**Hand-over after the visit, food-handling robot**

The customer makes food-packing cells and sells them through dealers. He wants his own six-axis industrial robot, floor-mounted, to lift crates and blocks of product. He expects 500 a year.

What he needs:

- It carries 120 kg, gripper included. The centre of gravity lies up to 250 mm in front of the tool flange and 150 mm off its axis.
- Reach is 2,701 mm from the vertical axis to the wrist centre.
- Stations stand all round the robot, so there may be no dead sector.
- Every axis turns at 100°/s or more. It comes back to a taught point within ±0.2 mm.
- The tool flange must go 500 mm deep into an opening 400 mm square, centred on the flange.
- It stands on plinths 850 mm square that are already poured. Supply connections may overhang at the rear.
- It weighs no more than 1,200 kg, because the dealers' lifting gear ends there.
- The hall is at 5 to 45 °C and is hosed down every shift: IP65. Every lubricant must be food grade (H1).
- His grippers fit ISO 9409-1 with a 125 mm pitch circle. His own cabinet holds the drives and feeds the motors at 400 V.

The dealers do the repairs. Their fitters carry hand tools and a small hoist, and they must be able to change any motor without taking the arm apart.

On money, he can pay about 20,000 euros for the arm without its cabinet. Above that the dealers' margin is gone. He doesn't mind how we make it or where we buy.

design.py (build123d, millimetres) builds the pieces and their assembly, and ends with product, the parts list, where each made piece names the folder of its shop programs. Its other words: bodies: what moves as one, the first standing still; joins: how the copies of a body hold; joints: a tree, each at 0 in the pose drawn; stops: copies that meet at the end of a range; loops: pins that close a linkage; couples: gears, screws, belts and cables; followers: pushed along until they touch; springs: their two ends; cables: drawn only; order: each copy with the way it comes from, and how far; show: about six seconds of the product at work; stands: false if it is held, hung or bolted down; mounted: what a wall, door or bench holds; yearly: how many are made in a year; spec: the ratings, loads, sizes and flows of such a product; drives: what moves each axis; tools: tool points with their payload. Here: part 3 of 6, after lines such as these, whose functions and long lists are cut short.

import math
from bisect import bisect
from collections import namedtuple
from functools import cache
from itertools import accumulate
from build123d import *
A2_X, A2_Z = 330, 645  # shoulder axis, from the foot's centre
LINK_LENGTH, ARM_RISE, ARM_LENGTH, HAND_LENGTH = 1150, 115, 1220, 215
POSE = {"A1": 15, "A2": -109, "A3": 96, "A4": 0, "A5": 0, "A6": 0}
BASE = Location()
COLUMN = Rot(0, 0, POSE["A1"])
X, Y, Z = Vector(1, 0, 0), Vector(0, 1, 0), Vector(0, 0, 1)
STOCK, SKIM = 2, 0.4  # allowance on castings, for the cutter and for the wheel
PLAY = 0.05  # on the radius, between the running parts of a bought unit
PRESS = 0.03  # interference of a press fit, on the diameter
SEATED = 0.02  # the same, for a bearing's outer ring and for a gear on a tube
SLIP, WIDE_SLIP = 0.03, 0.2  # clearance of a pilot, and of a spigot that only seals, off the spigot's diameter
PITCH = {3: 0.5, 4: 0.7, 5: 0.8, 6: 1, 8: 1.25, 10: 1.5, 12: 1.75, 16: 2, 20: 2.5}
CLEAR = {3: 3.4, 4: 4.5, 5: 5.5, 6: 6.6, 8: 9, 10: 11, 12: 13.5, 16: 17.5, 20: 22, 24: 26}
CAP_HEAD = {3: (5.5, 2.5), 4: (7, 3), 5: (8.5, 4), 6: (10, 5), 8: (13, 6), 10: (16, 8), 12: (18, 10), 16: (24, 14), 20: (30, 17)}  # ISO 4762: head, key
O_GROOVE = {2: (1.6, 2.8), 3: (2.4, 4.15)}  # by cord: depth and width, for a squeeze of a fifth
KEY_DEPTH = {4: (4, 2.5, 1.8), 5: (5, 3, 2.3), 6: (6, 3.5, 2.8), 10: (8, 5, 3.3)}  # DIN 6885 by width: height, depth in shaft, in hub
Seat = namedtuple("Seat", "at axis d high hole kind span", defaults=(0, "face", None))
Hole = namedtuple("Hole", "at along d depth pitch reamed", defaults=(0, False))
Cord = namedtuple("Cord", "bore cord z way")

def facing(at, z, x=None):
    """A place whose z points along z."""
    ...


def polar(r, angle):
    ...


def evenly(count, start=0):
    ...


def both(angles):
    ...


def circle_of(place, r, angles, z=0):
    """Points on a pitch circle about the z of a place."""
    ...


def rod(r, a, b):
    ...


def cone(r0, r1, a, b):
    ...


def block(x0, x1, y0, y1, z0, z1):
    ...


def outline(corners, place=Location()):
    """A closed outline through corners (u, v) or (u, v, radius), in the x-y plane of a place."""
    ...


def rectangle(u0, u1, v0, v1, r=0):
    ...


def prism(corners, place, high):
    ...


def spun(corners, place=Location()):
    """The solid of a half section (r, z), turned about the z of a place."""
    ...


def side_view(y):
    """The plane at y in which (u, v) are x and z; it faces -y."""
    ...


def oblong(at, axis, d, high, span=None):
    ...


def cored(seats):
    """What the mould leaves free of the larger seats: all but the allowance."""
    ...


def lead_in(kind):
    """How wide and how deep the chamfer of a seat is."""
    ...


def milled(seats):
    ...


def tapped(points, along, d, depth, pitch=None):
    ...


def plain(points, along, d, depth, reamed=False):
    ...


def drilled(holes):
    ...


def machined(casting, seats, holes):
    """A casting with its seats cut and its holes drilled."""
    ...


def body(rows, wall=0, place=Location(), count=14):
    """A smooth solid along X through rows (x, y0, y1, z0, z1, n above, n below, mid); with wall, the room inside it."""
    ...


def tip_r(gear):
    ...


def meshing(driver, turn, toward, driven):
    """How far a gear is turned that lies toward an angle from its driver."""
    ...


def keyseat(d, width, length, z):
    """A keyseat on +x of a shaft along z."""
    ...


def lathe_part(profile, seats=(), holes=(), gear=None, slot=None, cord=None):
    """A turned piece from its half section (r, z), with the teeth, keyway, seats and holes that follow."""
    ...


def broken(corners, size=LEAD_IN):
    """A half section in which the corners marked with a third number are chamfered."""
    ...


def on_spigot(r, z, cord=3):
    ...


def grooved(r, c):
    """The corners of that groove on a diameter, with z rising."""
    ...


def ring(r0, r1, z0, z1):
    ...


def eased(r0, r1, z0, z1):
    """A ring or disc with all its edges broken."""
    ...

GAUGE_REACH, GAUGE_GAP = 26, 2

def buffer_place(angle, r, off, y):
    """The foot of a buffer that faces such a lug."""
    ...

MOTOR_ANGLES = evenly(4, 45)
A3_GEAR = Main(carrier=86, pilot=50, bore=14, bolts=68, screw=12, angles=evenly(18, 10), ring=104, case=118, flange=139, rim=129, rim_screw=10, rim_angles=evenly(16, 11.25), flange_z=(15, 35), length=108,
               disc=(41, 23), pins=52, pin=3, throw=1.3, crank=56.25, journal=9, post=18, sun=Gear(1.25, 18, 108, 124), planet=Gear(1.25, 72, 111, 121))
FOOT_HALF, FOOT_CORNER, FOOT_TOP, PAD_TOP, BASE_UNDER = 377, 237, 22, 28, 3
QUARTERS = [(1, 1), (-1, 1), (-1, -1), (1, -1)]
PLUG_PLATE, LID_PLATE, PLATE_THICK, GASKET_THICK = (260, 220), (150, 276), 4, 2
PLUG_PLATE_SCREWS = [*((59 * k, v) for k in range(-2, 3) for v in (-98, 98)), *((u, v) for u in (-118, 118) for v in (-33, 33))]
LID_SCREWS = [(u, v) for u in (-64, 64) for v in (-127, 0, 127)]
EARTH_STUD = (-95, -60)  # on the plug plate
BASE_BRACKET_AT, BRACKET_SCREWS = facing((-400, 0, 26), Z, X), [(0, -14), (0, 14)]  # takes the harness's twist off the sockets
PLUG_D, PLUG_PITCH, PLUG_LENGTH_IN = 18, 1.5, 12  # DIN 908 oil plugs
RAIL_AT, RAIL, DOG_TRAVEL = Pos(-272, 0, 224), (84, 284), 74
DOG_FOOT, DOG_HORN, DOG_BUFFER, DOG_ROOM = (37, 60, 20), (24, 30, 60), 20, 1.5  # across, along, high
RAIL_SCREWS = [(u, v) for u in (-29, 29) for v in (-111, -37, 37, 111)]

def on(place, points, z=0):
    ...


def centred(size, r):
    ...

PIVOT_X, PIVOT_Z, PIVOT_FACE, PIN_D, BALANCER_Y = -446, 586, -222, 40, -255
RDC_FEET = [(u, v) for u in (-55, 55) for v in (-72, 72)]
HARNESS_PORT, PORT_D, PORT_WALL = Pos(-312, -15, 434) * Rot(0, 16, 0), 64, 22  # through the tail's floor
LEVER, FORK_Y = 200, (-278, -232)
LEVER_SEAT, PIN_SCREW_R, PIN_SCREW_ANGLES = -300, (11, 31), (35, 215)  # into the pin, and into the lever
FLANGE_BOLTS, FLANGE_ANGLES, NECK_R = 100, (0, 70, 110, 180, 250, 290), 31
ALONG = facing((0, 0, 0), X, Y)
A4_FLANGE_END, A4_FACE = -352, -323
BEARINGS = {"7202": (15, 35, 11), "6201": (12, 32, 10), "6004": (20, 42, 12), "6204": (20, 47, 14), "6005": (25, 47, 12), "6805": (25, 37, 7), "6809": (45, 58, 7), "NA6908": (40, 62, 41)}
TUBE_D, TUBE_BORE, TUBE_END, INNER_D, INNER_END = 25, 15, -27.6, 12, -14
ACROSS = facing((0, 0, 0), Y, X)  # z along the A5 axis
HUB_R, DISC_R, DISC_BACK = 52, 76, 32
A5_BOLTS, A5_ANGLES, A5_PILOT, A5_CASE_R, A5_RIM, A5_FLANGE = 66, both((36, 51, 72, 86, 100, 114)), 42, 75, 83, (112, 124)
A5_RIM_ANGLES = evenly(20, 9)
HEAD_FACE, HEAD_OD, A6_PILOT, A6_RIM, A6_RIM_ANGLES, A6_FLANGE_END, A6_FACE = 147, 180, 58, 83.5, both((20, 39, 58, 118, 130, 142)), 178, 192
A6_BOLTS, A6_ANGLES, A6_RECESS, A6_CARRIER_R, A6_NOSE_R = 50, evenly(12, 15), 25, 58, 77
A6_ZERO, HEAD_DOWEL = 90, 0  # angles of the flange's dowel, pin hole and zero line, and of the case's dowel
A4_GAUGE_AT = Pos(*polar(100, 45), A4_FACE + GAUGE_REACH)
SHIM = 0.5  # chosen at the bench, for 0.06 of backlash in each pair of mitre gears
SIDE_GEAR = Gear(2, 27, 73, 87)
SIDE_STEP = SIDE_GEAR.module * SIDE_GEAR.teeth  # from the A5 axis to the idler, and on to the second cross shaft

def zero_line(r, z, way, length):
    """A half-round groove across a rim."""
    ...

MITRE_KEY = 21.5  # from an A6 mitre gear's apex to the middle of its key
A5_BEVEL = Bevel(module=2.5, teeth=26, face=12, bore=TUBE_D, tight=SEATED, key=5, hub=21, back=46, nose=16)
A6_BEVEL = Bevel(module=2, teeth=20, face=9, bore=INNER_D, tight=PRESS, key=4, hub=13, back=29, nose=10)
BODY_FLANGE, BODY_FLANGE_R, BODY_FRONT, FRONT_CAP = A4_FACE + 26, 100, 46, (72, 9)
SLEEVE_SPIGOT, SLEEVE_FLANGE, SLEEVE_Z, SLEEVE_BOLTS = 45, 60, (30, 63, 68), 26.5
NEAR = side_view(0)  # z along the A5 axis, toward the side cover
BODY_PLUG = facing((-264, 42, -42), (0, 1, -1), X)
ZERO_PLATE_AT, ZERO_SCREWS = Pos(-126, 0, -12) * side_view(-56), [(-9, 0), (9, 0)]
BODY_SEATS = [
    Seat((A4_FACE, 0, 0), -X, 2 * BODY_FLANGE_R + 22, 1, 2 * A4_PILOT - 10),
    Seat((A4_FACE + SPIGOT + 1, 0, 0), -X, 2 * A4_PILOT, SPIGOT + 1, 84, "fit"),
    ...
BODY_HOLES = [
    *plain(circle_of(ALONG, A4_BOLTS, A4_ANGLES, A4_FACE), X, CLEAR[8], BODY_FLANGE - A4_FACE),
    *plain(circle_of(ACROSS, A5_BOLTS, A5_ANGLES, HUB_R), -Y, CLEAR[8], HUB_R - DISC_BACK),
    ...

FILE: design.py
@cache
def wrist_body_casting():
    neck = [(0, A4_FACE - STOCK), (BODY_FLANGE_R, A4_FACE - STOCK), (BODY_FLANGE_R, BODY_FLANGE, 2), (79, BODY_FLANGE), (61, BODY_FLANGE + 12, 22), (51.5, -70), (51.5, -8), (0, -8)]
    room = [(0, A4_FACE - 5), (46, A4_FACE - 5), (50, -270, 30), (42, -90, 15), (19, -64), (19, -A5_BEVEL.back - 1), (37, -A5_BEVEL.back - 1, 4), (37, 33, 3), (0, 33)]
    with BuildPart() as wrist:
        add(spun(neck, ALONG))
        add(spun([(0, -HUB_R - STOCK), (HUB_R - 8, -HUB_R - STOCK), (HUB_R, -HUB_R + 8, 8), (HUB_R, DISC_BACK - STOCK, 3), (DISC_R, DISC_BACK - STOCK, 3), (DISC_R, HUB_R + STOCK), (0, HUB_R + STOCK)], ACROSS))
        add([Solid.make_loft([outline(rectangle(-w, w, r, 75, 2), ALONG * Rot(0, 0, a - 90) * Pos(0, 0, z)) for w, r, z in ((12, 57, -274), (4, 60, -248))], True) for a in (45, 135, 225)], mode=Mode.SUBTRACT)  # dimples
        add([rod(43, (0, 0, 0), (BODY_FRONT - 1, 0, 0)), rod(FRONT_CAP[0] / 2 + 2.5, (0, 0, 0), (BODY_FRONT + STOCK, 0, 0)), oblong(ZERO_PLATE_AT.position - Y * STOCK, Y, 22, 14, X * 24)])
        add(rod(9, *((ALONG * A4_GAUGE_AT * Pos(0, 0, z)).position for z in (0, -GAUGE_REACH - STOCK))))
        add(cone(15, 19, BODY_PLUG.position + Plane(BODY_PLUG).z_dir * 3, BODY_PLUG.position - Plane(BODY_PLUG).z_dir * 7))
        add([spun(room, ALONG), rod(37.5, (0, 12, 0), (0, 60, 0)), rod(SLEEVE_SPIGOT / 2 + 3.5, (0, -12, 0), (0, -60, 0))], mode=Mode.SUBTRACT)
        add(cored([s for s in BODY_SEATS if s.kind != "face"]), mode=Mode.SUBTRACT)
    return wrist.part


def make_wrist_body():
    return machined(wrist_body_casting(), BODY_SEATS, BODY_HOLES)


# ---------------------------------------------------------------- swivel housing, side cover and tool flange
FORK_GAP, COVER_FACE, SIDE_FLOOR, SWING_CLEAR, NECK_CLEAR, IDLER_SHANK = 55, -80, -70, 127, 53.5, 16
COVER_OUTLINE = [(-62, -60, 32), (20, -72, 400), (143, -62, 22), (143, 62, 22), (20, 72, 400), (-62, 60, 32)]
COVER_SCREWS = [(x, way * z) for x, z in ((-39, 50), (39, 58), (120, 50)) for way in (1, -1)]
COVER_RIDGE, COVER_EDGE, COVER_SEAT = -106, -93, -88
SWIVEL_PLUGS = [facing((116, *polar(85, a)), (0, *polar(1, a)), X) for a in both([125])]  # filler and drain
SWIVEL_BOSS, FORK_WALL = (20, 32), 6  # round each plug, in the fork's corner; and between the fork's root and the oil
A5_BUFFER, A5_STOP_R = (30, 12), 115  # let into the root of the fork; the neck meets them at 126 degrees
A5_STOPS = [buffer_place(way * (180 - SWING_CLEAR), A5_STOP_R, -way * (NECK_CLEAR + A5_BUFFER[1] - 2), 0) for way in (1, -1)]
DRIVER_HOLES = circle_of(side_view(COVER_FACE), A5_BOLTS, both([48]))  # under the gasket: swivelling brings each A5 carrier screw in line with one
SWIVEL_ROWS = [(30, -76, 110, -62, 62, 3.4, 3.4, 0), (80, -78, 107, -74, 74, 3, 3, 0), (112, -84, 99, -83, 83, 2.4, 2.4, 0), (137, -88, 89, -88.5, 88.5, 2, 2, 0)]
SWIVEL_SEATS = [
    Seat((HEAD_FACE, 0, 0), X, HEAD_OD + 8, 1, 2 * A6_PILOT - 10),
    Seat((HEAD_FACE - 10, 0, 0), X, 2 * A6_PILOT, 10, 46, "fit"),
    Seat((0, A5_FLANGE[0], 0), Y, 200, 1, 2 * A5_CASE_R - 10),
    Seat((0, FORK_GAP, 0), Y, 2 * A5_CASE_R, A5_FLANGE[0] - FORK_GAP, 2 * A5_CASE_R, "fit"),
    Seat((42, COVER_FACE, 0), -Y, 170, 10, 0, "face", X * 130),
    Seat((SIDE_STEP - 5, SIDE_FLOOR, 0), -Y, 82, SIDE_FLOOR - COVER_FACE, 0, "bore", X * (2 * SIDE_STEP - 10)),
    *[Seat((x, -SLEEVE_Z[1], 0), -Y, SLEEVE_FLANGE + 1, -SIDE_FLOOR - SLEEVE_Z[1], 30, "bore") for x in (0, 2 * SIDE_STEP)],
    *[Seat((x, -z, 0), -Y, SLEEVE_SPIGOT, SLEEVE_Z[1] - z, SLEEVE_SPIGOT, "seal") for x, z in ((0, FORK_GAP - 1), (2 * SIDE_STEP, 10))],
]
SWIVEL_HOLES = [
    *tapped(circle_of(ALONG, A6_RIM, A6_RIM_ANGLES, HEAD_FACE), -X, 6, 16),
    *plain(circle_of(ALONG, A6_RIM, [HEAD_DOWEL], HEAD_FACE), -X, 6 - SEATED, 11, True),
    *tapped(circle_of(ACROSS, A5_RIM, A5_RIM_ANGLES, A5_FLANGE[0]), -Y, 6, 14),
    *tapped(on(side_view(COVER_FACE), COVER_SCREWS), Y, 5, 14),
    *tapped([p for x in (0, 2 * SIDE_STEP) for p in circle_of(Pos(x, 0, 0) * NEAR, SLEEVE_BOLTS, MOTOR_ANGLES, SLEEVE_Z[1])], Y, 4, 10),  # the first four go through, and take thread sealant
    *plain([(SIDE_STEP, SIDE_FLOOR, 0)], Y, IDLER_SHANK, -SIDE_FLOOR - FORK_GAP + 2, True),
]
SWIVEL_JIG_HOLES = [
    *plain(DRIVER_HOLES, Y, 8.5, -COVER_FACE - FORK_GAP),
    *[Hole(s.position, -Plane(s).z_dir, 6, 10, PITCH[6]) for s in A5_STOPS],
    *[h for p in SWIVEL_PLUGS for h in (Hole((p * Pos(0, 0, 4)).position, -Plane(p).z_dir, 10, 15, 1), Hole((p * Pos(0, 0, 4)).position, -Plane(p).z_dir, 7, 66))],
]


@cache
def swivel_casting():
    c, s = polar(1, 180 - SWING_CLEAR)
    reach = lambda z: (NECK_CLEAR + c * abs(z)) / s  # the neck swings up to this line
    fork = prism([(-130, -130), (reach(130), -130), (reach(0), 0, 30), (reach(130), 130), (-130, 130)], side_view(FORK_GAP + 1), 2 * FORK_GAP + 1)
    oil_room = rod(25, (85, 0, 0), (HEAD_FACE, 0, 0)) - Pos(X * FORK_WALL / s) * fork
    with BuildPart() as swivel:
        add(spun([(0, FORK_GAP + 1), (99, FORK_GAP + 1, 4), (100, 80, 60), (93, A5_FLANGE[0] + STOCK), (0, A5_FLANGE[0] + STOCK)], ACROSS))
        add(body(SWIVEL_ROWS, count=8))
        add(spun([(0, 112), (82, 112), (HEAD_OD / 2, 124, 10), (HEAD_OD / 2, HEAD_FACE + STOCK), (0, HEAD_FACE + STOCK)], ALONG))
        add(prism(COVER_OUTLINE, side_view(-FORK_GAP), -COVER_FACE - FORK_GAP + STOCK))
        add(block(-80, 160, -120, COVER_FACE - STOCK, -100, 100), mode=Mode.SUBTRACT)
        add(fork, mode=Mode.SUBTRACT)
        add([rod(SWIVEL_BOSS[0] / 2, p.position, (p * Pos(0, 0, -SWIVEL_BOSS[1])).position) for p in SWIVEL_PLUGS])
        add([rod(DISC_R + 3, (0, 20, 0), (0, FORK_GAP + 1, 0)), oil_room], mode=Mode.SUBTRACT)
        add([rod(A5_BUFFER[0] / 2 + 1.5, s.position, (s * Pos(0, 0, A5_BUFFER[1])).position) for s in A5_STOPS], mode=Mode.SUBTRACT)
        add(cored([s for s in SWIVEL_SEATS if s.kind != "face"]), mode=Mode.SUBTRACT)
    return swivel.part


def make_swivel_housing():
    return machined(swivel_casting(), SWIVEL_SEATS, SWIVEL_HOLES + SWIVEL_JIG_HOLES)


COVER_SEATS = [Seat((42, COVER_FACE, 0), Y, 170, 1, 0, "face", X * 130), *[Seat(p, -Y, 10, 10, 0, "bore") for p in on(side_view(COVER_SEAT), COVER_SCREWS)]]
COVER_HOLES = plain(on(side_view(COVER_FACE), COVER_SCREWS), -Y, CLEAR[5], COVER_FACE - COVER_SEAT)


@cache
def cover_casting():
    roof = prism([(-70, -90), (COVER_EDGE + 3, -90), (COVER_RIDGE, 0, 12), (COVER_EDGE + 3, 90), (-70, 90)], facing((-80, 0, 0), X, Y), 240)
    with BuildPart() as cover:
        add(prism(COVER_OUTLINE, side_view(COVER_FACE + STOCK), 40))
        add(roof, mode=Mode.INTERSECT)
        fillet([e for e in cover.edges() if max((e @ 0).Y, (e @ 1).Y) < COVER_FACE - 5 and e.length < 190], 5)
        room = prism(rectangle(-33, 2 * SIDE_STEP + 30.5, -33, 33, 31), side_view(COVER_FACE + 5), 16)
        add(room.fillet(2.5, room.edges().group_by(Axis.Y)[0]), mode=Mode.SUBTRACT)
        add([spun([(0, 85), (17, 85), (14, 97.5, 3), (0, 97.5)], Pos(x, 0, 0) * NEAR) for x in (0, 2 * SIDE_STEP)], mode=Mode.SUBTRACT)  # over the side gears' screws
    return cover.part


def make_side_cover():
    return machined(cover_casting(), COVER_SEATS, COVER_HOLES)


CAP_RIM = A5_FLANGE[1] + 6
CAP_PROFILE = [(0, A5_FLANGE[1] + 4), (60 + SLIP / 2, A5_FLANGE[1] + 4), (60 + SLIP / 2, A5_FLANGE[1]), (91, A5_FLANGE[1]), (91, CAP_RIM - 0.5), (90.5, CAP_RIM), (76, CAP_RIM), (72, CAP_RIM + 7), (58, CAP_RIM + 13), (32, CAP_RIM + 17), (0, CAP_RIM + 17)]
CAP_HOLES = plain(circle_of(BASE, A5_RIM, A5_RIM_ANGLES, CAP_RIM), -Z, CLEAR[6], 6)


def make_a5_cap():
    return lathe_part(CAP_PROFILE, holes=CAP_HOLES)


# ISO 9409-1: pitch circle 125, eleven M10, pin 10 H7, bore 80 H7, rim 160 h8
TOOL_CIRCLE, TOOL_BORE, TOOL_RIM, TOOL_SEAT = 125, 80, 160, A6_FACE + 12
TOOL_PROFILE = broken([(0, A6_FACE - 4), (A6_RECESS - SLIP / 2, A6_FACE - 4, 1), (A6_RECESS - SLIP / 2, A6_FACE), (TOOL_RIM / 2 - 0.02, A6_FACE, 1), (TOOL_RIM / 2 - 0.02, A6_FACE + 8, 1), (72.5, A6_FACE + 8), (72.5, HAND_LENGTH, 1),
                       (TOOL_BORE / 2, HAND_LENGTH, 1), (TOOL_BORE / 2, HAND_LENGTH - 10), (0, HAND_LENGTH - 10)], 1)
TOOL_SEATS = [*(Seat(p, Z, 14, HAND_LENGTH - TOOL_SEAT, 0, "bore") for p in circle_of(BASE, A6_BOLTS, A6_ANGLES, TOOL_SEAT)), zero_line(TOOL_RIM / 2, A6_FACE, -1, 8.5)]
TOOL_HOLES = [*plain(circle_of(BASE, A6_BOLTS, A6_ANGLES, HAND_LENGTH), -Z, CLEAR[8], HAND_LENGTH - A6_FACE), *tapped(circle_of(BASE, TOOL_CIRCLE / 2, evenly(12, A6_ZERO)[1:], HAND_LENGTH), -Z, 10, 14),
              *plain(circle_of(BASE, TOOL_CIRCLE / 2, [A6_ZERO], HAND_LENGTH), -Z, 10, 12, True), *plain(circle_of(BASE, A6_BOLTS, [A6_ZERO], A6_FACE), Z, 6 - SEATED, 10, True)]


def make_tool_flange():
    return lathe_part(TOOL_PROFILE, TOOL_SEATS, TOOL_HOLES)


# ---------------------------------------------------------------- the A6 train under the side cover
# A cross shaft's mitre gear is pressed on against its collar at the bench. The side gear slides on last, and its screw clamps
# the collar, a shim, the inner rings of two angular-contact bearings (back to back) and the spacer that is ground to their preload.
CROSS_D, _, CROSS_WIDE = BEARINGS["7202"]
CROSS_COLLAR = A6_BEVEL.back + 2
CROSS_BEARINGS, AXLE_R, AXLE_CORD = (CROSS_COLLAR + SHIM, SLEEVE_Z[2] - CROSS_WIDE), (SLEEVE_SPIGOT - SLIP) / 2, on_spigot(SLEEVE_SPIGOT / 2, 59, 2)
SPACER_Z, CROSS_END, END_WASHER = (CROSS_BEARINGS[0] + CROSS_WIDE, CROSS_BEARINGS[1]), SIDE_GEAR.end - 0.5, (6.6, 22, 3)
AXLE_PROFILE = broken([(17.5, SLEEVE_Z[0], 1), (AXLE_R, SLEEVE_Z[0], 1), *grooved(AXLE_R, AXLE_CORD), (AXLE_R, SLEEVE_Z[1]), (SLEEVE_FLANGE / 2, SLEEVE_Z[1]), (SLEEVE_FLANGE / 2, SLEEVE_Z[2], 1), (17.5, SLEEVE_Z[2], 1), (17.5, SPACER_Z[1]),
                       (15, SPACER_Z[1]), (15, SPACER_Z[0]), (17.5, SPACER_Z[0])])
AXLE_HOLES = plain(circle_of(BASE, SLEEVE_BOLTS, MOTOR_ANGLES, SLEEVE_Z[2]), -Z, CLEAR[4], SLEEVE_Z[2] - SLEEVE_Z[1])
CROSS_PROFILE = broken([(0, -INNER_END), (INNER_D / 2, -INNER_END, 1), (INNER_D / 2, A6_BEVEL.back), (10, A6_BEVEL.back), (10, CROSS_COLLAR), (CROSS_D / 2, CROSS_COLLAR), (CROSS_D / 2, CROSS_END, 1), (0, CROSS_END)])
CROSS_KEYS, CROSS_HOLES = [keyseat(INNER_D, 4, 10, MITRE_KEY), keyseat(CROSS_D, 5, 16, SIDE_GEAR.end - 10)], tapped([(0, 0, CROSS_END)], -Z, 6, 14.5)
SPACER_PROFILE = ring(CROSS_D / 2 + PLAY, 10.5, *SPACER_Z)
SIDE_GEAR_PROFILE = broken([(CROSS_D / 2, SLEEVE_Z[2], 1), (10.5, SLEEVE_Z[2]), (10.5, SLEEVE_Z[2] + 2), (14, SLEEVE_Z[2] + 2), (14, SIDE_GEAR.start), (tip_r(SIDE_GEAR), SIDE_GEAR.start), (tip_r(SIDE_GEAR), SIDE_GEAR.end), (CROSS_D / 2, SIDE_GEAR.end, 1)])
SIDE_KEYWAY = (CROSS_D, 5, SLEEVE_Z[2], SIDE_GEAR.end)
IDLER_BEARING = SIDE_GEAR.start + 1
IDLER_PROFILE = broken([(16 - SEATED / 2, SIDE_GEAR.start, 1), (tip_r(SIDE_GEAR), SIDE_GEAR.start), (tip_r(SIDE_GEAR), SIDE_GEAR.end), (14, SIDE_GEAR.end), (14, IDLER_BEARING + 10), (16 - SEATED / 2, IDLER_BEARING + 10)])
IDLER_PIN_PROFILE = broken([(0, FORK_GAP + 1), ((IDLER_SHANK + 1.5 * PRESS) / 2, FORK_GAP + 1, 1), ((IDLER_SHANK + 1.5 * PRESS) / 2, -SIDE_FLOOR), (9, -SIDE_FLOOR), (9, IDLER_BEARING), (INNER_D / 2, IDLER_BEARING), (INNER_D / 2, IDLER_BEARING + 10),
                            (5.75, IDLER_BEARING + 10), (5.75, IDLER_BEARING + 11.1), (INNER_D / 2, IDLER_BEARING + 11.1), (INNER_D / 2, IDLER_BEARING + 13, 1), (0, IDLER_BEARING + 13)])
CROSS_TURN = 180 / A6_BEVEL.teeth  # how the gears stand, from the A6 shaft on
CROSS_1 = facing((0, 0, 0), -Y, -X) * Rot(0, 0, CROSS_TURN)
IDLER_TURN = meshing(SIDE_GEAR, 180 + CROSS_TURN, 0, SIDE_GEAR)
CROSS_2_TURN = meshing(SIDE_GEAR, IDLER_TURN, 0, SIDE_GEAR)
IDLER_AT, CROSS_2 = Pos(SIDE_STEP, 0, 0) * NEAR, Pos(2 * SIDE_STEP, 0, 0) * NEAR * Rot(0, 0, CROSS_2_TURN)
A6_INPUT_AT = facing((0, 0, 0), X, -Y) * Rot(0, 0, CROSS_TURN - CROSS_2_TURN)
A6_GEAR_AT = A6_INPUT_AT * Pos(0, 0, 2 * SIDE_STEP)
A5_INPUT_AT = facing((0, 0, 0), Y, -X) * Rot(0, 0, 180 / A5_BEVEL.teeth)
BACKWARD = facing((0, 0, 0), -X, Y)


@cache
def make_axle_sleeve():
    return lathe_part(AXLE_PROFILE, holes=AXLE_HOLES)


@cache
def make_cross_shaft():
    return lathe_part(CROSS_PROFILE, CROSS_KEYS, CROSS_HOLES)


@cache
def make_bearing_spacer():
    return lathe_part(SPACER_PROFILE)


@cache
def make_side_gear():
    return lathe_part(SIDE_GEAR_PROFILE, gear=SIDE_GEAR, slot=SIDE_KEYWAY)


def make_idler():
    return lathe_part(IDLER_PROFILE, gear=SIDE_GEAR)


def make_idler_pin():
    return lathe_part(IDLER_PIN_PROFILE)


# ---------------------------------------------------------------- counterbalance: x runs from the rear pivot toward the link arm's lever
def lever_pin(a2):
    x, z = polar(LEVER, 90 - a2)
    return Vector(A2_X + x - PIVOT_X, 0, A2_Z + z - PIVOT_Z)


MOST_BAR = 250  # after a fast move to the buffer, at 55 C
EYE_TO_EYE = lever_pin(POSE["A2"]).length
SHORTEST = math.hypot(A2_X - PIVOT_X, A2_Z - PIVOT_Z) - LEVER
BALANCER = COLUMN * facing((PIVOT_X, BALANCER_Y, PIVOT_Z), lever_pin(POSE["A2"]).cross(Y), lever_pin(POSE["A2"]))
CYLINDER = BALANCER * ALONG
BORE_D, BARREL_D, ROD_D, BARREL_Z = 60, 72, 35, (76, 364)  # bore and rod
EYE_R, EYE_HALF, EYE_SOCKET, CAP_NECK, ROD_EYE_R, ROD_SOCKET = 61, 28, 52, 50, 42, 70
BEARING_HALF, GLAND_D, CAP_SEAT = BEARINGS["NA6908"][2] / 2, 64, 61  # the manifold is wider than the bore, so that the piston's seal clears its ports
PISTON_Z, PISTON_LENGTH = round(EYE_TO_EYE - SHORTEST) + 88, 40
ROD_LENGTH = EYE_TO_EYE - ROD_SOCKET - PISTON_Z - PISTON_LENGTH
MANIFOLD_X, MANIFOLD_HALF, MANIFOLD_TOP, PORT_X, PORT_REACH, GLAND_END, GLAND_BOLTS = (352, 440), 44, 46, 420, 78, 460, 42
PORTS = [facing((PORT_X + polar(PORT_REACH, a)[0], 0, polar(PORT_REACH, a)[1]), (polar(1, a)[0], 0, polar(1, a)[1]), Y) for a in (135, -135)]
GAUGE_AT, VALVE_AT, VENT_AT = Pos(419, 0, MANIFOLD_TOP), facing((408, -MANIFOLD_HALF, -20), -Y, X), facing((0, BARREL_D / 2 - 2, 69), Y, X)
NIPPLE_AT, ROD_NIPPLE_AT = facing((0, EYE_R - 1, 0), Y, X), facing((0, 1 - ROD_EYE_R, 0), -Y, X)  # each feeds the groove of an outer ring
PIVOT_AT, LEVER_AT = Pos(PIVOT_X, 0, PIVOT_Z) * side_view(PIVOT_FACE), Pos(-LEVER, 0, 0) * side_view(LEVER_SEAT)
PIN_COLLAR, PIN_END, PLATE_SCREWS = PIVOT_FACE - BALANCER_Y - BEARING_HALF, PIVOT_FACE - BALANCER_Y + BEARING_HALF, circle_of(BASE, 11, (60, 240))

EYE_BORE = (BEARINGS["NA6908"][1] - 2 * SEATED) / 2
EYE_PROFILE = broken([(27, -EYE_HALF), (EYE_R, -EYE_HALF, 1), (EYE_R, EYE_HALF, 1), (51, EYE_HALF), (51, BEARING_HALF + 0.5), (EYE_BORE, BEARING_HALF + 0.5), (EYE_BORE, -BEARING_HALF), (27, -BEARING_HALF)], 4)
EYE_SEATS = [Seat((EYE_SOCKET, 0, 0), X, CAP_NECK, EYE_R - EYE_SOCKET, 0, "bore"), Seat(NIPPLE_AT.position, Y, 12, 1, 0, "bore")]
EYE_HOLES = [Hole(NIPPLE_AT.position, -Y, 6, 8, 1), Hole(NIPPLE_AT.position, -Y, 3, 32)]

CAP_OF_BARREL = broken([(0, EYE_SOCKET), (CAP_NECK / 2 - 0.1, EYE_SOCKET, 1), (CAP_NECK / 2 - 0.1, EYE_R), (BARREL_D / 2, EYE_R), (BARREL_D / 2, BARREL_Z[0], 1), (CAP_SEAT / 2 - 0.1, BARREL_Z[0]), (CAP_SEAT / 2 - 0.1, BARREL_Z[0] + 6, 1), (0, BARREL_Z[0] + 6)], 1)
BARREL_CAP_SEATS = [Seat(VENT_AT.position, Y, 13, 2, 0, "bore")]
BARREL_CAP_HOLES = [Hole(VENT_AT.position, -Y, 8, 10, 1), Hole(VENT_AT.position, -Y, 4, 36), Hole(Vector(0, 0, BARREL_Z[0] + 6), -Z, 4, 15)]
# The rod eye is drawn up against the rod's end on a stud, M20 x 1.5
EYE_FLANK, STUD_LENGTH, STUD_IN_EYE = math.radians(20), 50, 22
ROD_EYE_OUTLINE = [(x, way * (ROD_EYE_R + x * math.sin(EYE_FLANK)) / math.cos(EYE_FLANK), r) for way in (-1, 1) for x, r in [(-ROD_SOCKET, 1), (ROD_EYE_R, ROD_EYE_R)][::-way]]
ROD_EYE_SEATS = [Seat((0, 0, -BEARING_HALF), Z, 2 * EYE_BORE, 2 * BEARING_HALF, 0, "fit"), Seat(ROD_NIPPLE_AT.position, -Y, 12, 4, 0, "bore")]
ROD_EYE_HOLES = [*tapped([(-ROD_SOCKET, 0, 0)], X, 20, STUD_IN_EYE + 2.5, 1.5), Hole(ROD_NIPPLE_AT.position, Y, 6, 7, 1), Hole(ROD_NIPPLE_AT.position, Y, 3, 12)]
EYE_WASHER = (40.5, 66, 2)  # chosen at assembly, 1.5 to 3 thick, for 0.2 to 0.7 of end play in the link arm's fork, which stays as cast
ROD_LEAD, ROD_TAPER = lead_in("seal")
ROD_PROFILE = [(0, 0), (ROD_D / 2 - ROD_LEAD, 0), (ROD_D / 2, ROD_TAPER), (ROD_D / 2, ROD_LENGTH - ROD_TAPER), (ROD_D / 2 - ROD_LEAD, ROD_LENGTH), (0, ROD_LENGTH)]
ROD_HOLES = [*tapped([(0, 0, 0)], Z, 20, 36), *tapped([(0, 0, ROD_LENGTH)], -Z, 20, STUD_LENGTH - STUD_IN_EYE + 3, 1.5)]
PISTON_NOSE, PISTON_SOCKET, PISTON_CORD = PISTON_LENGTH + 14, ROD_D / 2 + PLAY, Cord(ROD_D - 1, 3, PISTON_LENGTH + 7, 0)  # the rod is centred and sealed in the piston
PISTON_PROFILE = broken([(15.5, 0, 1), (BORE_D / 2 - PLAY, 0, 1), (BORE_D / 2 - PLAY, 26), (25, 26), (25, 34), (BORE_D / 2 - PLAY, 34), (BORE_D / 2 - PLAY, PISTON_LENGTH, 1), (26, PISTON_LENGTH), (26, PISTON_NOSE, 1),
                         (PISTON_SOCKET, PISTON_NOSE, 1), *[(ROD_D / 2 + (O_GROOVE[3][0] if deep else PLAY), PISTON_CORD.z + way * O_GROOVE[3][1] / 2) for deep, way in ((0, 1), (1, 1), (1, -1), (0, -1))],
                         (PISTON_SOCKET, PISTON_LENGTH), (10.5, PISTON_LENGTH), (10.5, 21), (15.5, 21)], 1)
GLAND_CORD, GLAND_SEAL = on_spigot(GLAND_D // 2, MANIFOLD_X[1] - 8), MANIFOLD_X[1] - 12
GLAND_PROFILE = broken([(22, MANIFOLD_X[1] - 14), ((GLAND_D - SLIP) / 2, MANIFOLD_X[1] - 14, 1), *grooved((GLAND_D - SLIP) / 2, GLAND_CORD),
                        ((GLAND_D - SLIP) / 2, MANIFOLD_X[1]), (52, MANIFOLD_X[1], 1), (52, GLAND_END, 1), (ROD_D / 2 + PLAY, GLAND_END, 1), (ROD_D / 2 + PLAY, GLAND_SEAL + 8),
                        (22.5, GLAND_SEAL + 8), (22.5, GLAND_SEAL), (22, GLAND_SEAL)], 1)
GLAND_HOLES = plain(circle_of(BASE, GLAND_BOLTS, MOTOR_ANGLES, GLAND_END), -Z, CLEAR[10], GLAND_END - MANIFOLD_X[1])
PIVOT_PIN_PROFILE = broken([(0, -60), ((PIN_D + 2 * PRESS) / 2, -60, 1), ((PIN_D + 2 * PRESS) / 2, 0), (24, 0), (24, PIN_COLLAR), (PIN_D / 2, PIN_COLLAR), (PIN_D / 2, PIN_END, 1), (0, PIN_END)], 1)
PIVOT_PIN_HOLES = tapped([p + Z * (PIN_END) for p in PLATE_SCREWS], -Z, 10, 20)
PIVOT_PLATE_PROFILE = broken([(0, 0), (23.5, 0), (23.5, 4), (50, 4), (50, 13, 1), (0, 13)], 2)
PIVOT_PLATE_HOLES = plain([p + Z * 13 for p in PLATE_SCREWS], -Z, CLEAR[10], 13)
LEVER_PIN_PROFILE = eased(0, PIN_D / 2, -94, 0)
LEVER_PIN_HOLES = tapped(circle_of(BASE, PIN_SCREW_R[0], PIN_SCREW_ANGLES), -Z, 8, 14)
LEVER_SCREWS = [polar(r, a) for r in PIN_SCREW_R for a in PIN_SCREW_ANGLES]
MANIFOLD_OUTLINE = [(x, way * z, r) for way in (1, -1) for x, z, r in [(MANIFOLD_X[1], MANIFOLD_TOP, 0), (404, MANIFOLD_TOP, 12), (378.7, 69, 2), (MANIFOLD_X[0], 42.3, 0)][::way]]
MANIFOLD_SEATS = [Seat((MANIFOLD_X[0], 0, 0), X, GLAND_D, MANIFOLD_X[1] - MANIFOLD_X[0], 0, "seal"), Seat((BARREL_Z[1], 0, 0), -X, BARREL_D + 0.2, BARREL_Z[1] - MANIFOLD_X[0], GLAND_D - 4, "bore")]
MANIFOLD_HOLES = [
    *tapped(circle_of(ALONG, GLAND_BOLTS, MOTOR_ANGLES, MANIFOLD_X[1]), -X, 10, 19),
    *[h for p in PORTS for h in (Hole(p.position, -Plane(p).z_dir, 18, 15, 1.5), Hole(p.position, -Plane(p).z_dir, 8, 42))],
    Hole(GAUGE_AT.position, -Z, 12, 20, 1.5),
    Hole(VALVE_AT.position, Y, 12, 28, 1.5),
]


def make_rear_eye():
    return lathe_part(EYE_PROFILE, EYE_SEATS, EYE_HOLES)


def make_barrel_cap():
    return lathe_part(CAP_OF_BARREL, BARREL_CAP_SEATS, BARREL_CAP_HOLES)


def barrel_profile(bore=BORE_D):
    """Counterbored for the cap and the hone's run-out; a cone of 15 degrees lets the piston's seal in."""
    (z0, z1), r = BARREL_Z, bore / 2
    return [(CAP_SEAT / 2, z0), (BARREL_D / 2, z0), (BARREL_D / 2, z1), (GLAND_D / 2, z1), (r, z1 - 3.75 * (GLAND_D / 2 - r)), (r, z0 + 12), (CAP_SEAT / 2, z0 + 12)]


def make_barrel():
    return lathe_part(barrel_profile())


def make_manifold():
    with BuildPart() as manifold:
        add(prism(MANIFOLD_OUTLINE, side_view(MANIFOLD_HALF), 2 * MANIFOLD_HALF))
        add(milled(MANIFOLD_SEATS), mode=Mode.SUBTRACT)
        add(drilled(MANIFOLD_HOLES), mode=Mode.SUBTRACT)
    return manifold.part


def make_gland():
    return lathe_part(GLAND_PROFILE, holes=GLAND_HOLES)


def make_piston():
    return lathe_part(PISTON_PROFILE)


def make_piston_rod():
    return lathe_part(ROD_PROFILE, holes=ROD_HOLES)


def make_rod_eye():
    with BuildPart() as eye:
        add(prism(ROD_EYE_OUTLINE, Pos(0, 0, -BEARING_HALF), 2 * BEARING_HALF))
        add(milled(ROD_EYE_SEATS), mode=Mode.SUBTRACT)
        add(drilled(ROD_EYE_HOLES), mode=Mode.SUBTRACT)
    return eye.part


def make_pivot_pin():
    return lathe_part(PIVOT_PIN_PROFILE, holes=PIVOT_PIN_HOLES)


def make_pivot_plate():
    return lathe_part(PIVOT_PLATE_PROFILE, holes=PIVOT_PLATE_HOLES)


def make_lever_pin():
    return lathe_part(LEVER_PIN_PROFILE, holes=LEVER_PIN_HOLES)


BELLOWS_Z, BELLOWS_WALL, BAND = (MANIFOLD_X[1] + 2, round(EYE_TO_EYE) - 73), 1.2, (7, 0.8)
BELLOWS_CUFFS = (51.5, ROD_D / 2 - 0.5)  # stretched over the gland and the rod, under a band each
BELLOWS_FOLDS = [(9, 66, 53), (9, 66, 53), (11, 66, 21), (9, 66, 21), (8.5, 63, 21), (8.5, 58, 18)]  # pitch, crest, the root after it: 340 of rubber for 270 at full stroke


def make_bellows():
    length, t, z, before = BELLOWS_Z[1] - BELLOWS_Z[0], BELLOWS_WALL, BAND[0] + 1.5, 53
    outside, inside = [(BELLOWS_CUFFS[0] + 3, 0), (BELLOWS_CUFFS[0] + 3, z - 0.5)], [(BELLOWS_CUFFS[0], 0), (BELLOWS_CUFFS[0], z)]
    for pitch, crest, root in BELLOWS_FOLDS:
        middle = z + pitch / 2
        outside += [(before + t, z + 0.4), (crest, middle - 1.8, 1.5), (crest, middle + 1.8, 1.5), (root + t, z + pitch - 0.4)]
        inside += [(before, z + 0.4 + t), (crest - t, middle - 0.6), (crest - t, middle + 0.6), (root, z + pitch - 0.4 - t)]
        z, before = z + pitch, root
    outside += [(BELLOWS_CUFFS[1] + 3, z + 0.5), (BELLOWS_CUFFS[1] + 3, length)]
    inside += [(BELLOWS_CUFFS[1], z), (BELLOWS_CUFFS[1], length)]
    with BuildPart() as bellows:
        add(spun(outside + inside[::-1]))
    return bellows.part


def make_band(cuff):  # without its ear
    return make_ring(2 * cuff + 5.4, 2 * (cuff + BAND[1]) + 5.4, BAND[0])


@cache
def make_accumulator():
    """Diaphragm accumulator, 0.75 litre and 330 bar, with its welded seam and gas cap."""
    with BuildPart() as shell:
        add(spun([(4, -14), (9, -14), (9, 0), (16, 0), (16, 20), (63, 20, 46.5), (63, 92.5), (64, 93.5), (64, 96.5), (63, 97.5), (63, 149, 50.5), (12, 149), (12, 161, 2), (0, 161), (0, 139.5), (53.5, 139.5, 42), (53.5, 29.5, 39), (4, 29.5)]))
    return shell.part


DIAL_Z = 40


def make_gauge():
    with BuildPart() as gauge:
        add(spun([(0, -12), (29, -12, 4), (31.5, 8), (33, 8), (33, 15, 2), (27, 15), (27, 11), (28, 11), (28, 10), (0, 10)], Pos(0, 0, DIAL_Z) * NEAR))
        add([rod(6, (0, 0, -12), (0, 0, 0)), hexagon(19, 0, 6), block(-7, 7, -7, 7, 0, 12)])
    return gauge.part


def make_dial():
    with BuildPart() as dial:
        add(rod(28, (0, 0, 10), (0, 0, 11)))
        add([block(20, 26, -0.5, 0.5, 10.7, 11).rotate(Axis.Z, a) for a in range(-45, 226, 27)], mode=Mode.SUBTRACT)
        add([block(-6, 22, -1, 1, 11, 12.5).rotate(Axis.Z, 100), rod(3, (0, 0, 11), (0, 0, 13))])
    return dial.part


def make_capped_valve(d, stud, flats, stem):
    with BuildPart() as valve:
        add(spun([(0, -stud), (d / 2, -stud), (d / 2, 0), (d / 2 + 1, 0), (d / 2 + 1, stem), (9, stem), (10, stem + 2), (10, stem + 16), (7, stem + 19), (0, stem + 19)]))
        add(hexagon(flats, 0, 7))
    return valve.part


# ---------------------------------------------------------------- boxes, plates and cable brackets
Plate = namedtuple("Plate", "outline thick holes windows", defaults=((),))  # holes: (u, v, d); windows: outlines
MOTOR_SOCKET, SOCKET_SCREWS, DATA_SOCKET, SOCKET_HOOD = (0, 30), [(u, 30 + v) for u in (-65, 65) for v in (-16, 16)], (40, -45), 40
RDC_SIZE, RDC_WALL, RDC_FLOOR, BOARD_Z, BOARD_SIZE = (160, 200, 55), 5, 8, 20, (96, 150)
RDC_LID_HIGH = 18
RDC_LID_SCREWS = [(u, v) for u in (-70, 70) for v in (-90, 90)]
BOARD_SCREWS = [(u, v) for u in (-43, 43) for v in (-55, 55)]
HEADERS = [(24, 21 * k) for k in range(-3, 4)]  # on the board, one behind each gland
GLAND_OF = {"A1": 0, "data": 1, "A3": 2, "A4": 3, "A5": 4, "A6": 5, "A2": 6}
GLANDS = [facing((RDC_SIZE[0] / 2 - 1.5, 24 * k, 41), X, Y) for k in range(-3, 4)]


def sized(points, d):
    return [(*p, d) for p in points]


PLUG_PLATE_SHEET = Plate(centred(PLUG_PLATE, 10), PLATE_THICK, sized(PLUG_PLATE_SCREWS, CLEAR[6]), [rectangle(-56, 56, MOTOR_SOCKET[1] - 17, MOTOR_SOCKET[1] + 17, 2)])
PLUG_PLATE_HOLES = [*tapped(on(BASE, SOCKET_SCREWS, PLATE_THICK), -Z, 4, PLATE_THICK + 2), *tapped(on(BASE, [DATA_SOCKET], PLATE_THICK), -Z, 20, PLATE_THICK + 3, 1.5), *tapped(on(BASE, [EARTH_STUD], PLATE_THICK), -Z, 8, PLATE_THICK + 3)]
PLUG_GASKET = Plate(centred(PLUG_PLATE, 10), GASKET_THICK, sized(PLUG_PLATE_SCREWS, CLEAR[6]), [centred((216, 172), 15)])
LID_SHEET = Plate(centred(LID_PLATE, 8), PLATE_THICK, sized(LID_SCREWS, CLEAR[6]))
LID_GASKET = Plate(centred(LID_PLATE, 8), GASKET_THICK, sized(LID_SCREWS, CLEAR[6]), [centred((104, 230), 15)])
RAIL_PLATE = Plate(centred((RAIL[0] - 4, RAIL[1] - 4), 6), 8, sized(RAIL_SCREWS, CLEAR[8]), [centred((DOG_HORN[0] + 2, DOG_HORN[1] + 2 * DOG_TRAVEL + 20), 3)])
LEVER_PLATE = Plate(centred((86, 86), 43), 8, sized(LEVER_SCREWS, CLEAR[8]))
RDC_GASKET = Plate(centred(RDC_SIZE, 6), GASKET_THICK, sized(RDC_LID_SCREWS, CLEAR[4]), [centred((RDC_SIZE[0] - 12, RDC_SIZE[1] - 12), 40)])
BOARD = Plate(centred(BOARD_SIZE, 0), 1.6, sized(BOARD_SCREWS, 3.2))
COVER_GASKET = Plate(COVER_OUTLINE, 1, sized(COVER_SCREWS, CLEAR[5]), [rectangle(-41, 2 * SIDE_STEP + 31, -41, 41, 40)])
ZERO_PLATE = Plate([(-22, -10, 1), (22, -10, 1), (17, 0, 1), (22, 10, 1), (-22, 10, 1), (-17, 0, 1)], 2, sized(ZERO_SCREWS, CLEAR[4]))  # its notches are the zero of A5
CLAMP_RING = Plate(centred((166, 166), 83), 6, [*sized([polar(A3_GEAR.bolts, a) for a in A3_GEAR.angles], CLEAR[12]), (0, 0, 2 * NECK_R + 6)])  # spreads the A3 screws' load on the aluminium and keeps the dowels in


def make_plate(plate, holes=()):
    with BuildPart() as piece:
        with BuildSketch():
            add(Face(outline(plate.outline)))
            for u, v, d in plate.holes:
                with Locations((u, v)):
                    Circle(d / 2, mode=Mode.SUBTRACT)
            for window in plate.windows:
                add(Face(outline(window)), mode=Mode.SUBTRACT)
        extrude(amount=plate.thick, dir=Z)
        if holes:
            add(drilled(holes), mode=Mode.SUBTRACT)
    return piece.part


RDC_SEATS = [
    Seat((0, 0, 0), -Z, 230, 1, 0, "face", Y * 60),
    Seat((0, 0, RDC_SIZE[2]), Z, 230, 1, 0, "face", Y * 60),
    *[Seat(p, Z, 12, 2, 0, "bore") for p in on(BASE, RDC_FEET, RDC_FLOOR - 2)],
    *[Seat(p, Z, 12, 2, 0, "bore") for p in on(BASE, BOARD_SCREWS, BOARD_Z)],
    *[Seat(g.position, X, 22, 1.5, 0, "bore") for g in GLANDS],
]
RDC_HOLES = [*plain(on(BASE, RDC_FEET), Z, CLEAR[6], RDC_FLOOR), *tapped(on(BASE, BOARD_SCREWS, BOARD_Z), -Z, 3, 8), *tapped(on(BASE, RDC_LID_SCREWS, RDC_SIZE[2]), -Z, 4, 12), *tapped([g.position for g in GLANDS], -X, 16, 9, 1.5)]


RDC_LID_SEATS = [Seat((0, 0, 0), -Z, 230, 1, 0, "face", Y * 60)]
RDC_LID_HOLES = plain(on(BASE, RDC_LID_SCREWS), Z, CLEAR[4], RDC_LID_HIGH)


def rdc_room(place, high):
    """Between the four pillars, with its floor rounded."""
    (x, y), pillar = (RDC_SIZE[0] / 2, RDC_SIZE[1] / 2), 16
    quarter = [(x - RDC_WALL - 1, y - pillar, 3), (x - pillar, y - pillar, 5), (x - pillar, y - RDC_WALL, 3)]
    room = prism([c for sx, sy in QUARTERS for c in [(sx * u, sy * v, r) for u, v, r in quarter][:: sx * sy]], BASE, high)
    return room.fillet(2.5, room.edges().group_by(Axis.Z)[0]).moved(place)


@cache
def rdc_casting():
    with BuildPart() as box:
        add(prism(centred(RDC_SIZE, 6), Pos(0, 0, -STOCK), RDC_SIZE[2] + 2 * STOCK))
        add(rdc_room(Pos(0, 0, RDC_FLOOR), RDC_SIZE[2]), mode=Mode.SUBTRACT)
        add([cone(6.5, 4.5, p, p + Z * (BOARD_Z + STOCK - RDC_FLOOR)) for p in on(BASE, BOARD_SCREWS, RDC_FLOOR)])
    return box.part


def make_resolver_box():
    return machined(rdc_casting(), RDC_SEATS, RDC_HOLES)


@cache
def rdc_lid_casting():
    with BuildPart() as lid:
        add(prism(centred(RDC_SIZE, 6), Pos(0, 0, -STOCK), RDC_LID_HIGH + STOCK))
        fillet(lid.edges().group_by(Axis.Z)[-1], 2)
        add(rdc_room(facing((0, 0, RDC_LID_HIGH - RDC_WALL - 1), -Z, X), RDC_LID_HIGH), mode=Mode.SUBTRACT)
    return lid.part


def make_resolver_box_lid():
    return machined(rdc_lid_casting(), RDC_LID_SEATS, RDC_LID_HOLES)


# Strips of sheet: straight lengths with the bends between them (positive away from the casting); the clamp sits on one straight.
Strip = namedtuple("Strip", "straights bends clamp side turn slot bore", defaults=(False, 42))
STRIP_WIDE, STRIP_THICK, STRIP_BEND, STRIP_START, CLAMP_FOOT = 48, 5, 6, -13, 9
RING_STRIP = Strip((44, 62, 44), (-22, 22), (2, 30), -1, 0)
TAIL_STRIP = Strip((42, 70), (32,), (1, 56), 1, 0)
ARM_STRIP = Strip((42, 50), (20,), (1, 36), 1, 90)
PLUG_STRIP = Strip((84, 130), (12,), (0, 52), 1, 90, True)
BASE_STRIP = Strip((44, 52, 44), (45, -45), (2, 28), 1, 90, bore=56)
DECK_STRIP = Strip((39, 44), (90,), (1, 26), -1, 90, bore=56)


def strip_places(strip):
    """Where each straight begins, on the underside."""
    places = [Pos(STRIP_START, 0, 0)]
    for length, angle in zip(strip.straights, strip.bends):
        lift = STRIP_BEND + STRIP_THICK if angle > 0 else -STRIP_BEND
        places.append(places[-1] * Pos(length, 0, lift) * Rot(0, -angle, 0) * Pos(0, 0, -lift))
    return places


def clamp_place(strip):
    """The clamp's foot; the bundle runs along its y."""
    k, along = strip.clamp
    return strip_places(strip)[k] * Pos(along, 0, STRIP_THICK * (strip.side > 0)) * Rot(90 - 90 * strip.side, 0, 0) * Rot(0, 0, strip.turn)


STRIP_SLOT = rectangle(60, 120, -14, 14, 13)


def make_strip(strip):
    places = strip_places(strip)
    with BuildPart() as bracket:
        for place, length in zip(places, strip.straights):
            add(block(0, length, -STRIP_WIDE / 2, STRIP_WIDE / 2, 0, STRIP_THICK).moved(place))
        for place, length, angle in zip(places, strip.straights, strip.bends):
            end = Face(outline(rectangle(-STRIP_WIDE / 2, STRIP_WIDE / 2, 0, STRIP_THICK), place * facing((length, 0, 0), X, Y)))
            centre = place * Pos(length, 0, STRIP_BEND + STRIP_THICK if angle > 0 else -STRIP_BEND)
            add(Solid.revolve(end, abs(angle), Axis(centre.position, Y * -math.copysign(1, angle))))
        add(drilled(plain(on(BASE, BRACKET_SCREWS), Z, CLEAR[8], STRIP_THICK)), mode=Mode.SUBTRACT)
        add(rod(CLEAR[6] / 2, *[(clamp_place(strip) * Pos(0, 0, z)).position for z in (1, -STRIP_THICK - 1)]), mode=Mode.SUBTRACT)
        if strip.slot:
            add(prism(STRIP_SLOT, places[-1] * Pos(0, 0, -1), STRIP_THICK + 2), mode=Mode.SUBTRACT)
    return bracket.part


CLAMP_HOLE = tapped([(0, 0, 0)], Z, 6, 8)


@cache
def make_cable_clamp(bore):  # drawn shut, without its hinge and liner
    rise = CLAMP_FOOT + bore / 2
    with BuildPart() as clamp:
        add([rod(bore / 2 + 4, (0, -11, rise), (0, 11, rise)), block(-11, 11, -11, 11, 0, 12)])
        add([rod(bore / 2, (0, -12, rise), (0, 12, rise)), rod(3, (0, 0, 0), (0, 0, 8))], mode=Mode.SUBTRACT)
    return clamp.part


# ---------------------------------------------------------------- standard parts
def hexagon(flats, z0, z1):
    return prism([polar(flats / math.sqrt(3), a) for a in evenly(6)], Pos(0, 0, z0), z1 - z0)


@cache
def make_cap_screw(d, length):
    head, key = CAP_HEAD[d]
    with BuildPart() as screw:
        add(spun([(0, -length), (d / 2 - 0.5, -length), (d / 2, 0.5 - length), (d / 2, 0), (head / 2, 0), (head / 2, 0.9 * d), (head / 2 - 0.1 * d, d), (0, d)]))
        add(hexagon(key, 0.45 * d, d), mode=Mode.SUBTRACT)
    return screw.part


def screws(frame, points, up, d, length):
    return [frame * facing(p, up) * make_cap_screw(d, length) for p in points]


def screw_ring(frame, r, angles, z, way, d, length):
    """Cap screws on a pitch circle about the z of a frame; their heads look toward way."""
    return screws(frame, circle_of(BASE, r, angles, z), Z * way, d, length)


@cache
def make_set_screw():
    with BuildPart() as screw:
        add(spun([(0, -8), (2.4, -8), (3, -7.4), (3, 0), (0, 0)]))
        add(hexagon(3, -3.1, 0), mode=Mode.SUBTRACT)
    return screw.part


@cache
def make_anchor_bolt():
    with BuildPart() as bolt:
        add(hexagon(36, 0, 15))
        add(spun([(0, 0), (21, 0), (21, 13), (17.5, 15), (0, 15)]), mode=Mode.INTERSECT)
        add(spun([(0, -PAD_TOP - 4), (12, -PAD_TOP - 4, 1), (12, 0), (0, 0)]))  # ends at the floor
    return bolt.part


@cache
def make_ring(bore, outside, wide):
    return lathe_part(ring(bore / 2, outside / 2, 0, wide))


@cache
def make_bearing(name, inner):
    d, outside, wide = BEARINGS[name]
    between = round(d + (outside - d) * 0.32, 1)
    r, seat, play = between / 2, (d if inner else outside) / 2, PLAY * (not inner)
    track = [(r + play, 0), (r + play, 0.35 * wide + play), (r - 0.6 + play, 0.35 * wide + play), (r - 0.6 + play, 0.65 * wide - play), (r + play, 0.65 * wide - play), (r + play, wide)]
    return lathe_part(broken([*track, (seat, wide, 1), (seat, 0, 1)], 0.3))  # the outer ring carries the rolling elements


@cache
def make_lip_seal(d, outside, wide):
    """Rotary shaft seal, type A, as it sits; the open side with the garter spring faces the oil at +z."""
    r, room = d / 2, (outside - d) / 2
    rim = [(0.93, 0), (1, 0.1), (1, 0.9), (0.93, 1), (0.76, 1), (0.72, 0.95), (0.72, 0.28)]
    lip = [(0.3, 0.28), (0.25, 0.42), (0.3, 0.56), (0.3, 0.76), (0.36, 0.8), (0.36, 0.88), (0.3, 0.95), (0.23, 0.95), (0, 0.72), (0.205, 0.28), (0.22, 0)]
    with BuildPart() as seal:
        with BuildSketch(Plane.XZ):
            with BuildLine():
                Polyline(*[(r + a * room, b * wide) for a, b in rim], *[(r + a * wide, b * wide) for a, b in lip], close=True)
            make_face()
            with Locations((r + 0.34 * wide, 0.66 * wide)):
                Circle(0.07 * wide)
        revolve(axis=Axis.Z)
    return seal.part


def make_u_cup(inside, outside, high):
    """As fitted; the lips open toward the pressure at +z."""
    r, w = inside / 2, (outside - inside) / 2
    half = [(0.3, 1), (0.12, 1), (0, 0.82), (0.05, 0.4), (0.02, 0.06), (0.07, 0)]
    with BuildPart() as seal:
        with BuildSketch(Plane.XZ):
            with BuildLine():
                Polyline(*[(r + a * w, b * high) for a, b in [(0.5, 0.55), *half, *((1 - a, b) for a, b in half[::-1])]], close=True)
            make_face()
            fillet(vertices().sort_by(lambda v: abs(v.X - r - w / 2) + abs(v.Y + v.Z - 0.55 * high))[0], 0.1 * w)
        revolve(axis=Axis.Z)
    return seal.part


# By thread: bore of the lip, bore and outside of the steel ring; then its thickness, and how far the free lip stands out
BONDED_SEALS, BONDED_THICK, BONDED_PROUD = {12: (12.7, 14.61, 18), 18: (18.7, 21.33, 26)}, 1.5, 0.22


@cache
def make_bonded_lip(d):
    bore, web, _ = BONDED_SEALS[d]
    r, w = bore / 2, (web - bore) / 2 - 0.01
    half = [(r, 0.3 * BONDED_THICK), (r + 0.25 * w, -BONDED_PROUD), (r + 0.5 * w, -BONDED_PROUD), (r + w, 0)]
    return lathe_part(half + [(x, BONDED_THICK - z) for x, z in half[::-1]])


@cache
def make_o_ring(bore, cord):
    with BuildPart() as seal:
        Torus((bore + cord) / 2, cord / 2)
    return seal.part


def o_ring(frame, c):
    return frame * Pos(0, 0, c.z) * make_o_ring(c.bore, c.cord)


def make_nut(d, flats, high):
    with BuildPart() as nut:
        add(hexagon(flats, 0, high))
        add(rod(d / 2, (0, 0, 0), (0, 0, high)), mode=Mode.SUBTRACT)
    return nut.part


@cache
def make_socket_plug(d, length, key):  # a taper plug is drawn without its taper
    with BuildPart() as plug:
        add(rod(d / 2, (0, 0, -length), (0, 0, 0)))
        add(hexagon(key, -5, 0), mode=Mode.SUBTRACT)
    return plug.part


@cache
def make_spring_pin(d, length, wall=2, taper=2.2, slot=1.2):
    """ISO 8752, as fitted: its slot lies toward -y, in the line of the load, and it gives along x."""
    r = d / 2
    with BuildPart() as pin:
        add(spun([(r - wall, 0), (r - wall / 2, 0), (r, taper), (r, length - taper), (r - wall / 2, length), (r - wall, length)]))
        add(block(-slot / 2, slot / 2, -d, 0, 0, length), mode=Mode.SUBTRACT)
    return pin.part


@cache
def make_diamond_pin(d, length):
    """A dowel beside a pilot: its head bears on two lands, toward +y and -y, and is free along x, the line to the pilot's middle."""
    r, shank, land = (d - SLIP) / 2, length / 2, d / 5
    with BuildPart() as pin:
        add(spun(broken([(0, 0), (d / 2, 0, 1), (d / 2, shank), (r, shank), (r, length, 1), (0, length)], d / 10)))
        with BuildSketch(Plane.XY.offset(shank)):
            Circle(d)
            Polygon(*[(way * x, way * y) for way in (1, -1) for x, y in ((0.4 * d, 0), (land / 2, d / 2), (-land / 2, d / 2))], mode=Mode.SUBTRACT)
        extrude(amount=length - shank, mode=Mode.SUBTRACT)
    return pin.part


@cache
def make_block_buffer(wide, long, high, stud=12):
    with BuildPart() as buffer:
        with BuildSketch():
            RectangleRounded(wide, long, 3)
        extrude(amount=high)
        if stud:
            add(rod(4, (0, 0, -stud), (0, 0, 0)))
    return buffer.part


@cache
def make_cartridge():  # its pin is drawn at rest, as one with it
    return lathe_part([(0, -GAUGE_REACH), (0.5, -GAUGE_REACH), (2, 2 - GAUGE_REACH), (2, -10), (4, -10), (4, 0), (6, 0), (6, 6), (5, 9), (0, 9)])


def make_grommet():
    r, z = PORT_D / 2, PORT_WALL / 2
    half = [(r, z), (r + 5, z), (r + 5, z + 4, 1.5), (r - 4, z + 4, 4)]
    with BuildPart() as grommet:
        add(spun([*half, *((c[0], -c[1], *c[2:]) for c in half[::-1])]))
    return grommet.part


@cache
def make_key(width, length):
    with BuildPart() as key:
        with BuildSketch():
            SlotOverall(length, width)
        extrude(amount=KEY_DEPTH[width][0])
    return key.part


@cache
def make_circlip(groove, outside, thick):
    with BuildPart() as clip:
        add(spun(ring(groove / 2, outside / 2, 0, thick)))
        add(block(-1.5, 1.5, -outside, 0, 0, thick), mode=Mode.SUBTRACT)
    return clip.part


@cache
def make_oil_plug():
    with BuildPart() as plug:
        add(spun([(0, -PLUG_LENGTH_IN), (PLUG_D / 2, -PLUG_LENGTH_IN), (PLUG_D / 2, 0), (11.5, 0), (11.5, 3.5), (11, 4), (0, 4)]))
        add(hexagon(8, -3.5, 4), mode=Mode.SUBTRACT)
    return plug.part


@cache
def make_stud_part(d, length, r, high, tip=None):
    """A buffer, nipple or socket that screws in by its own stud."""
    return lathe_part([(0, -length), (d / 2, -length), (d / 2, 0), (r, 0), (r, 0.6 * high), (tip or r - 1, high), (0, high)])
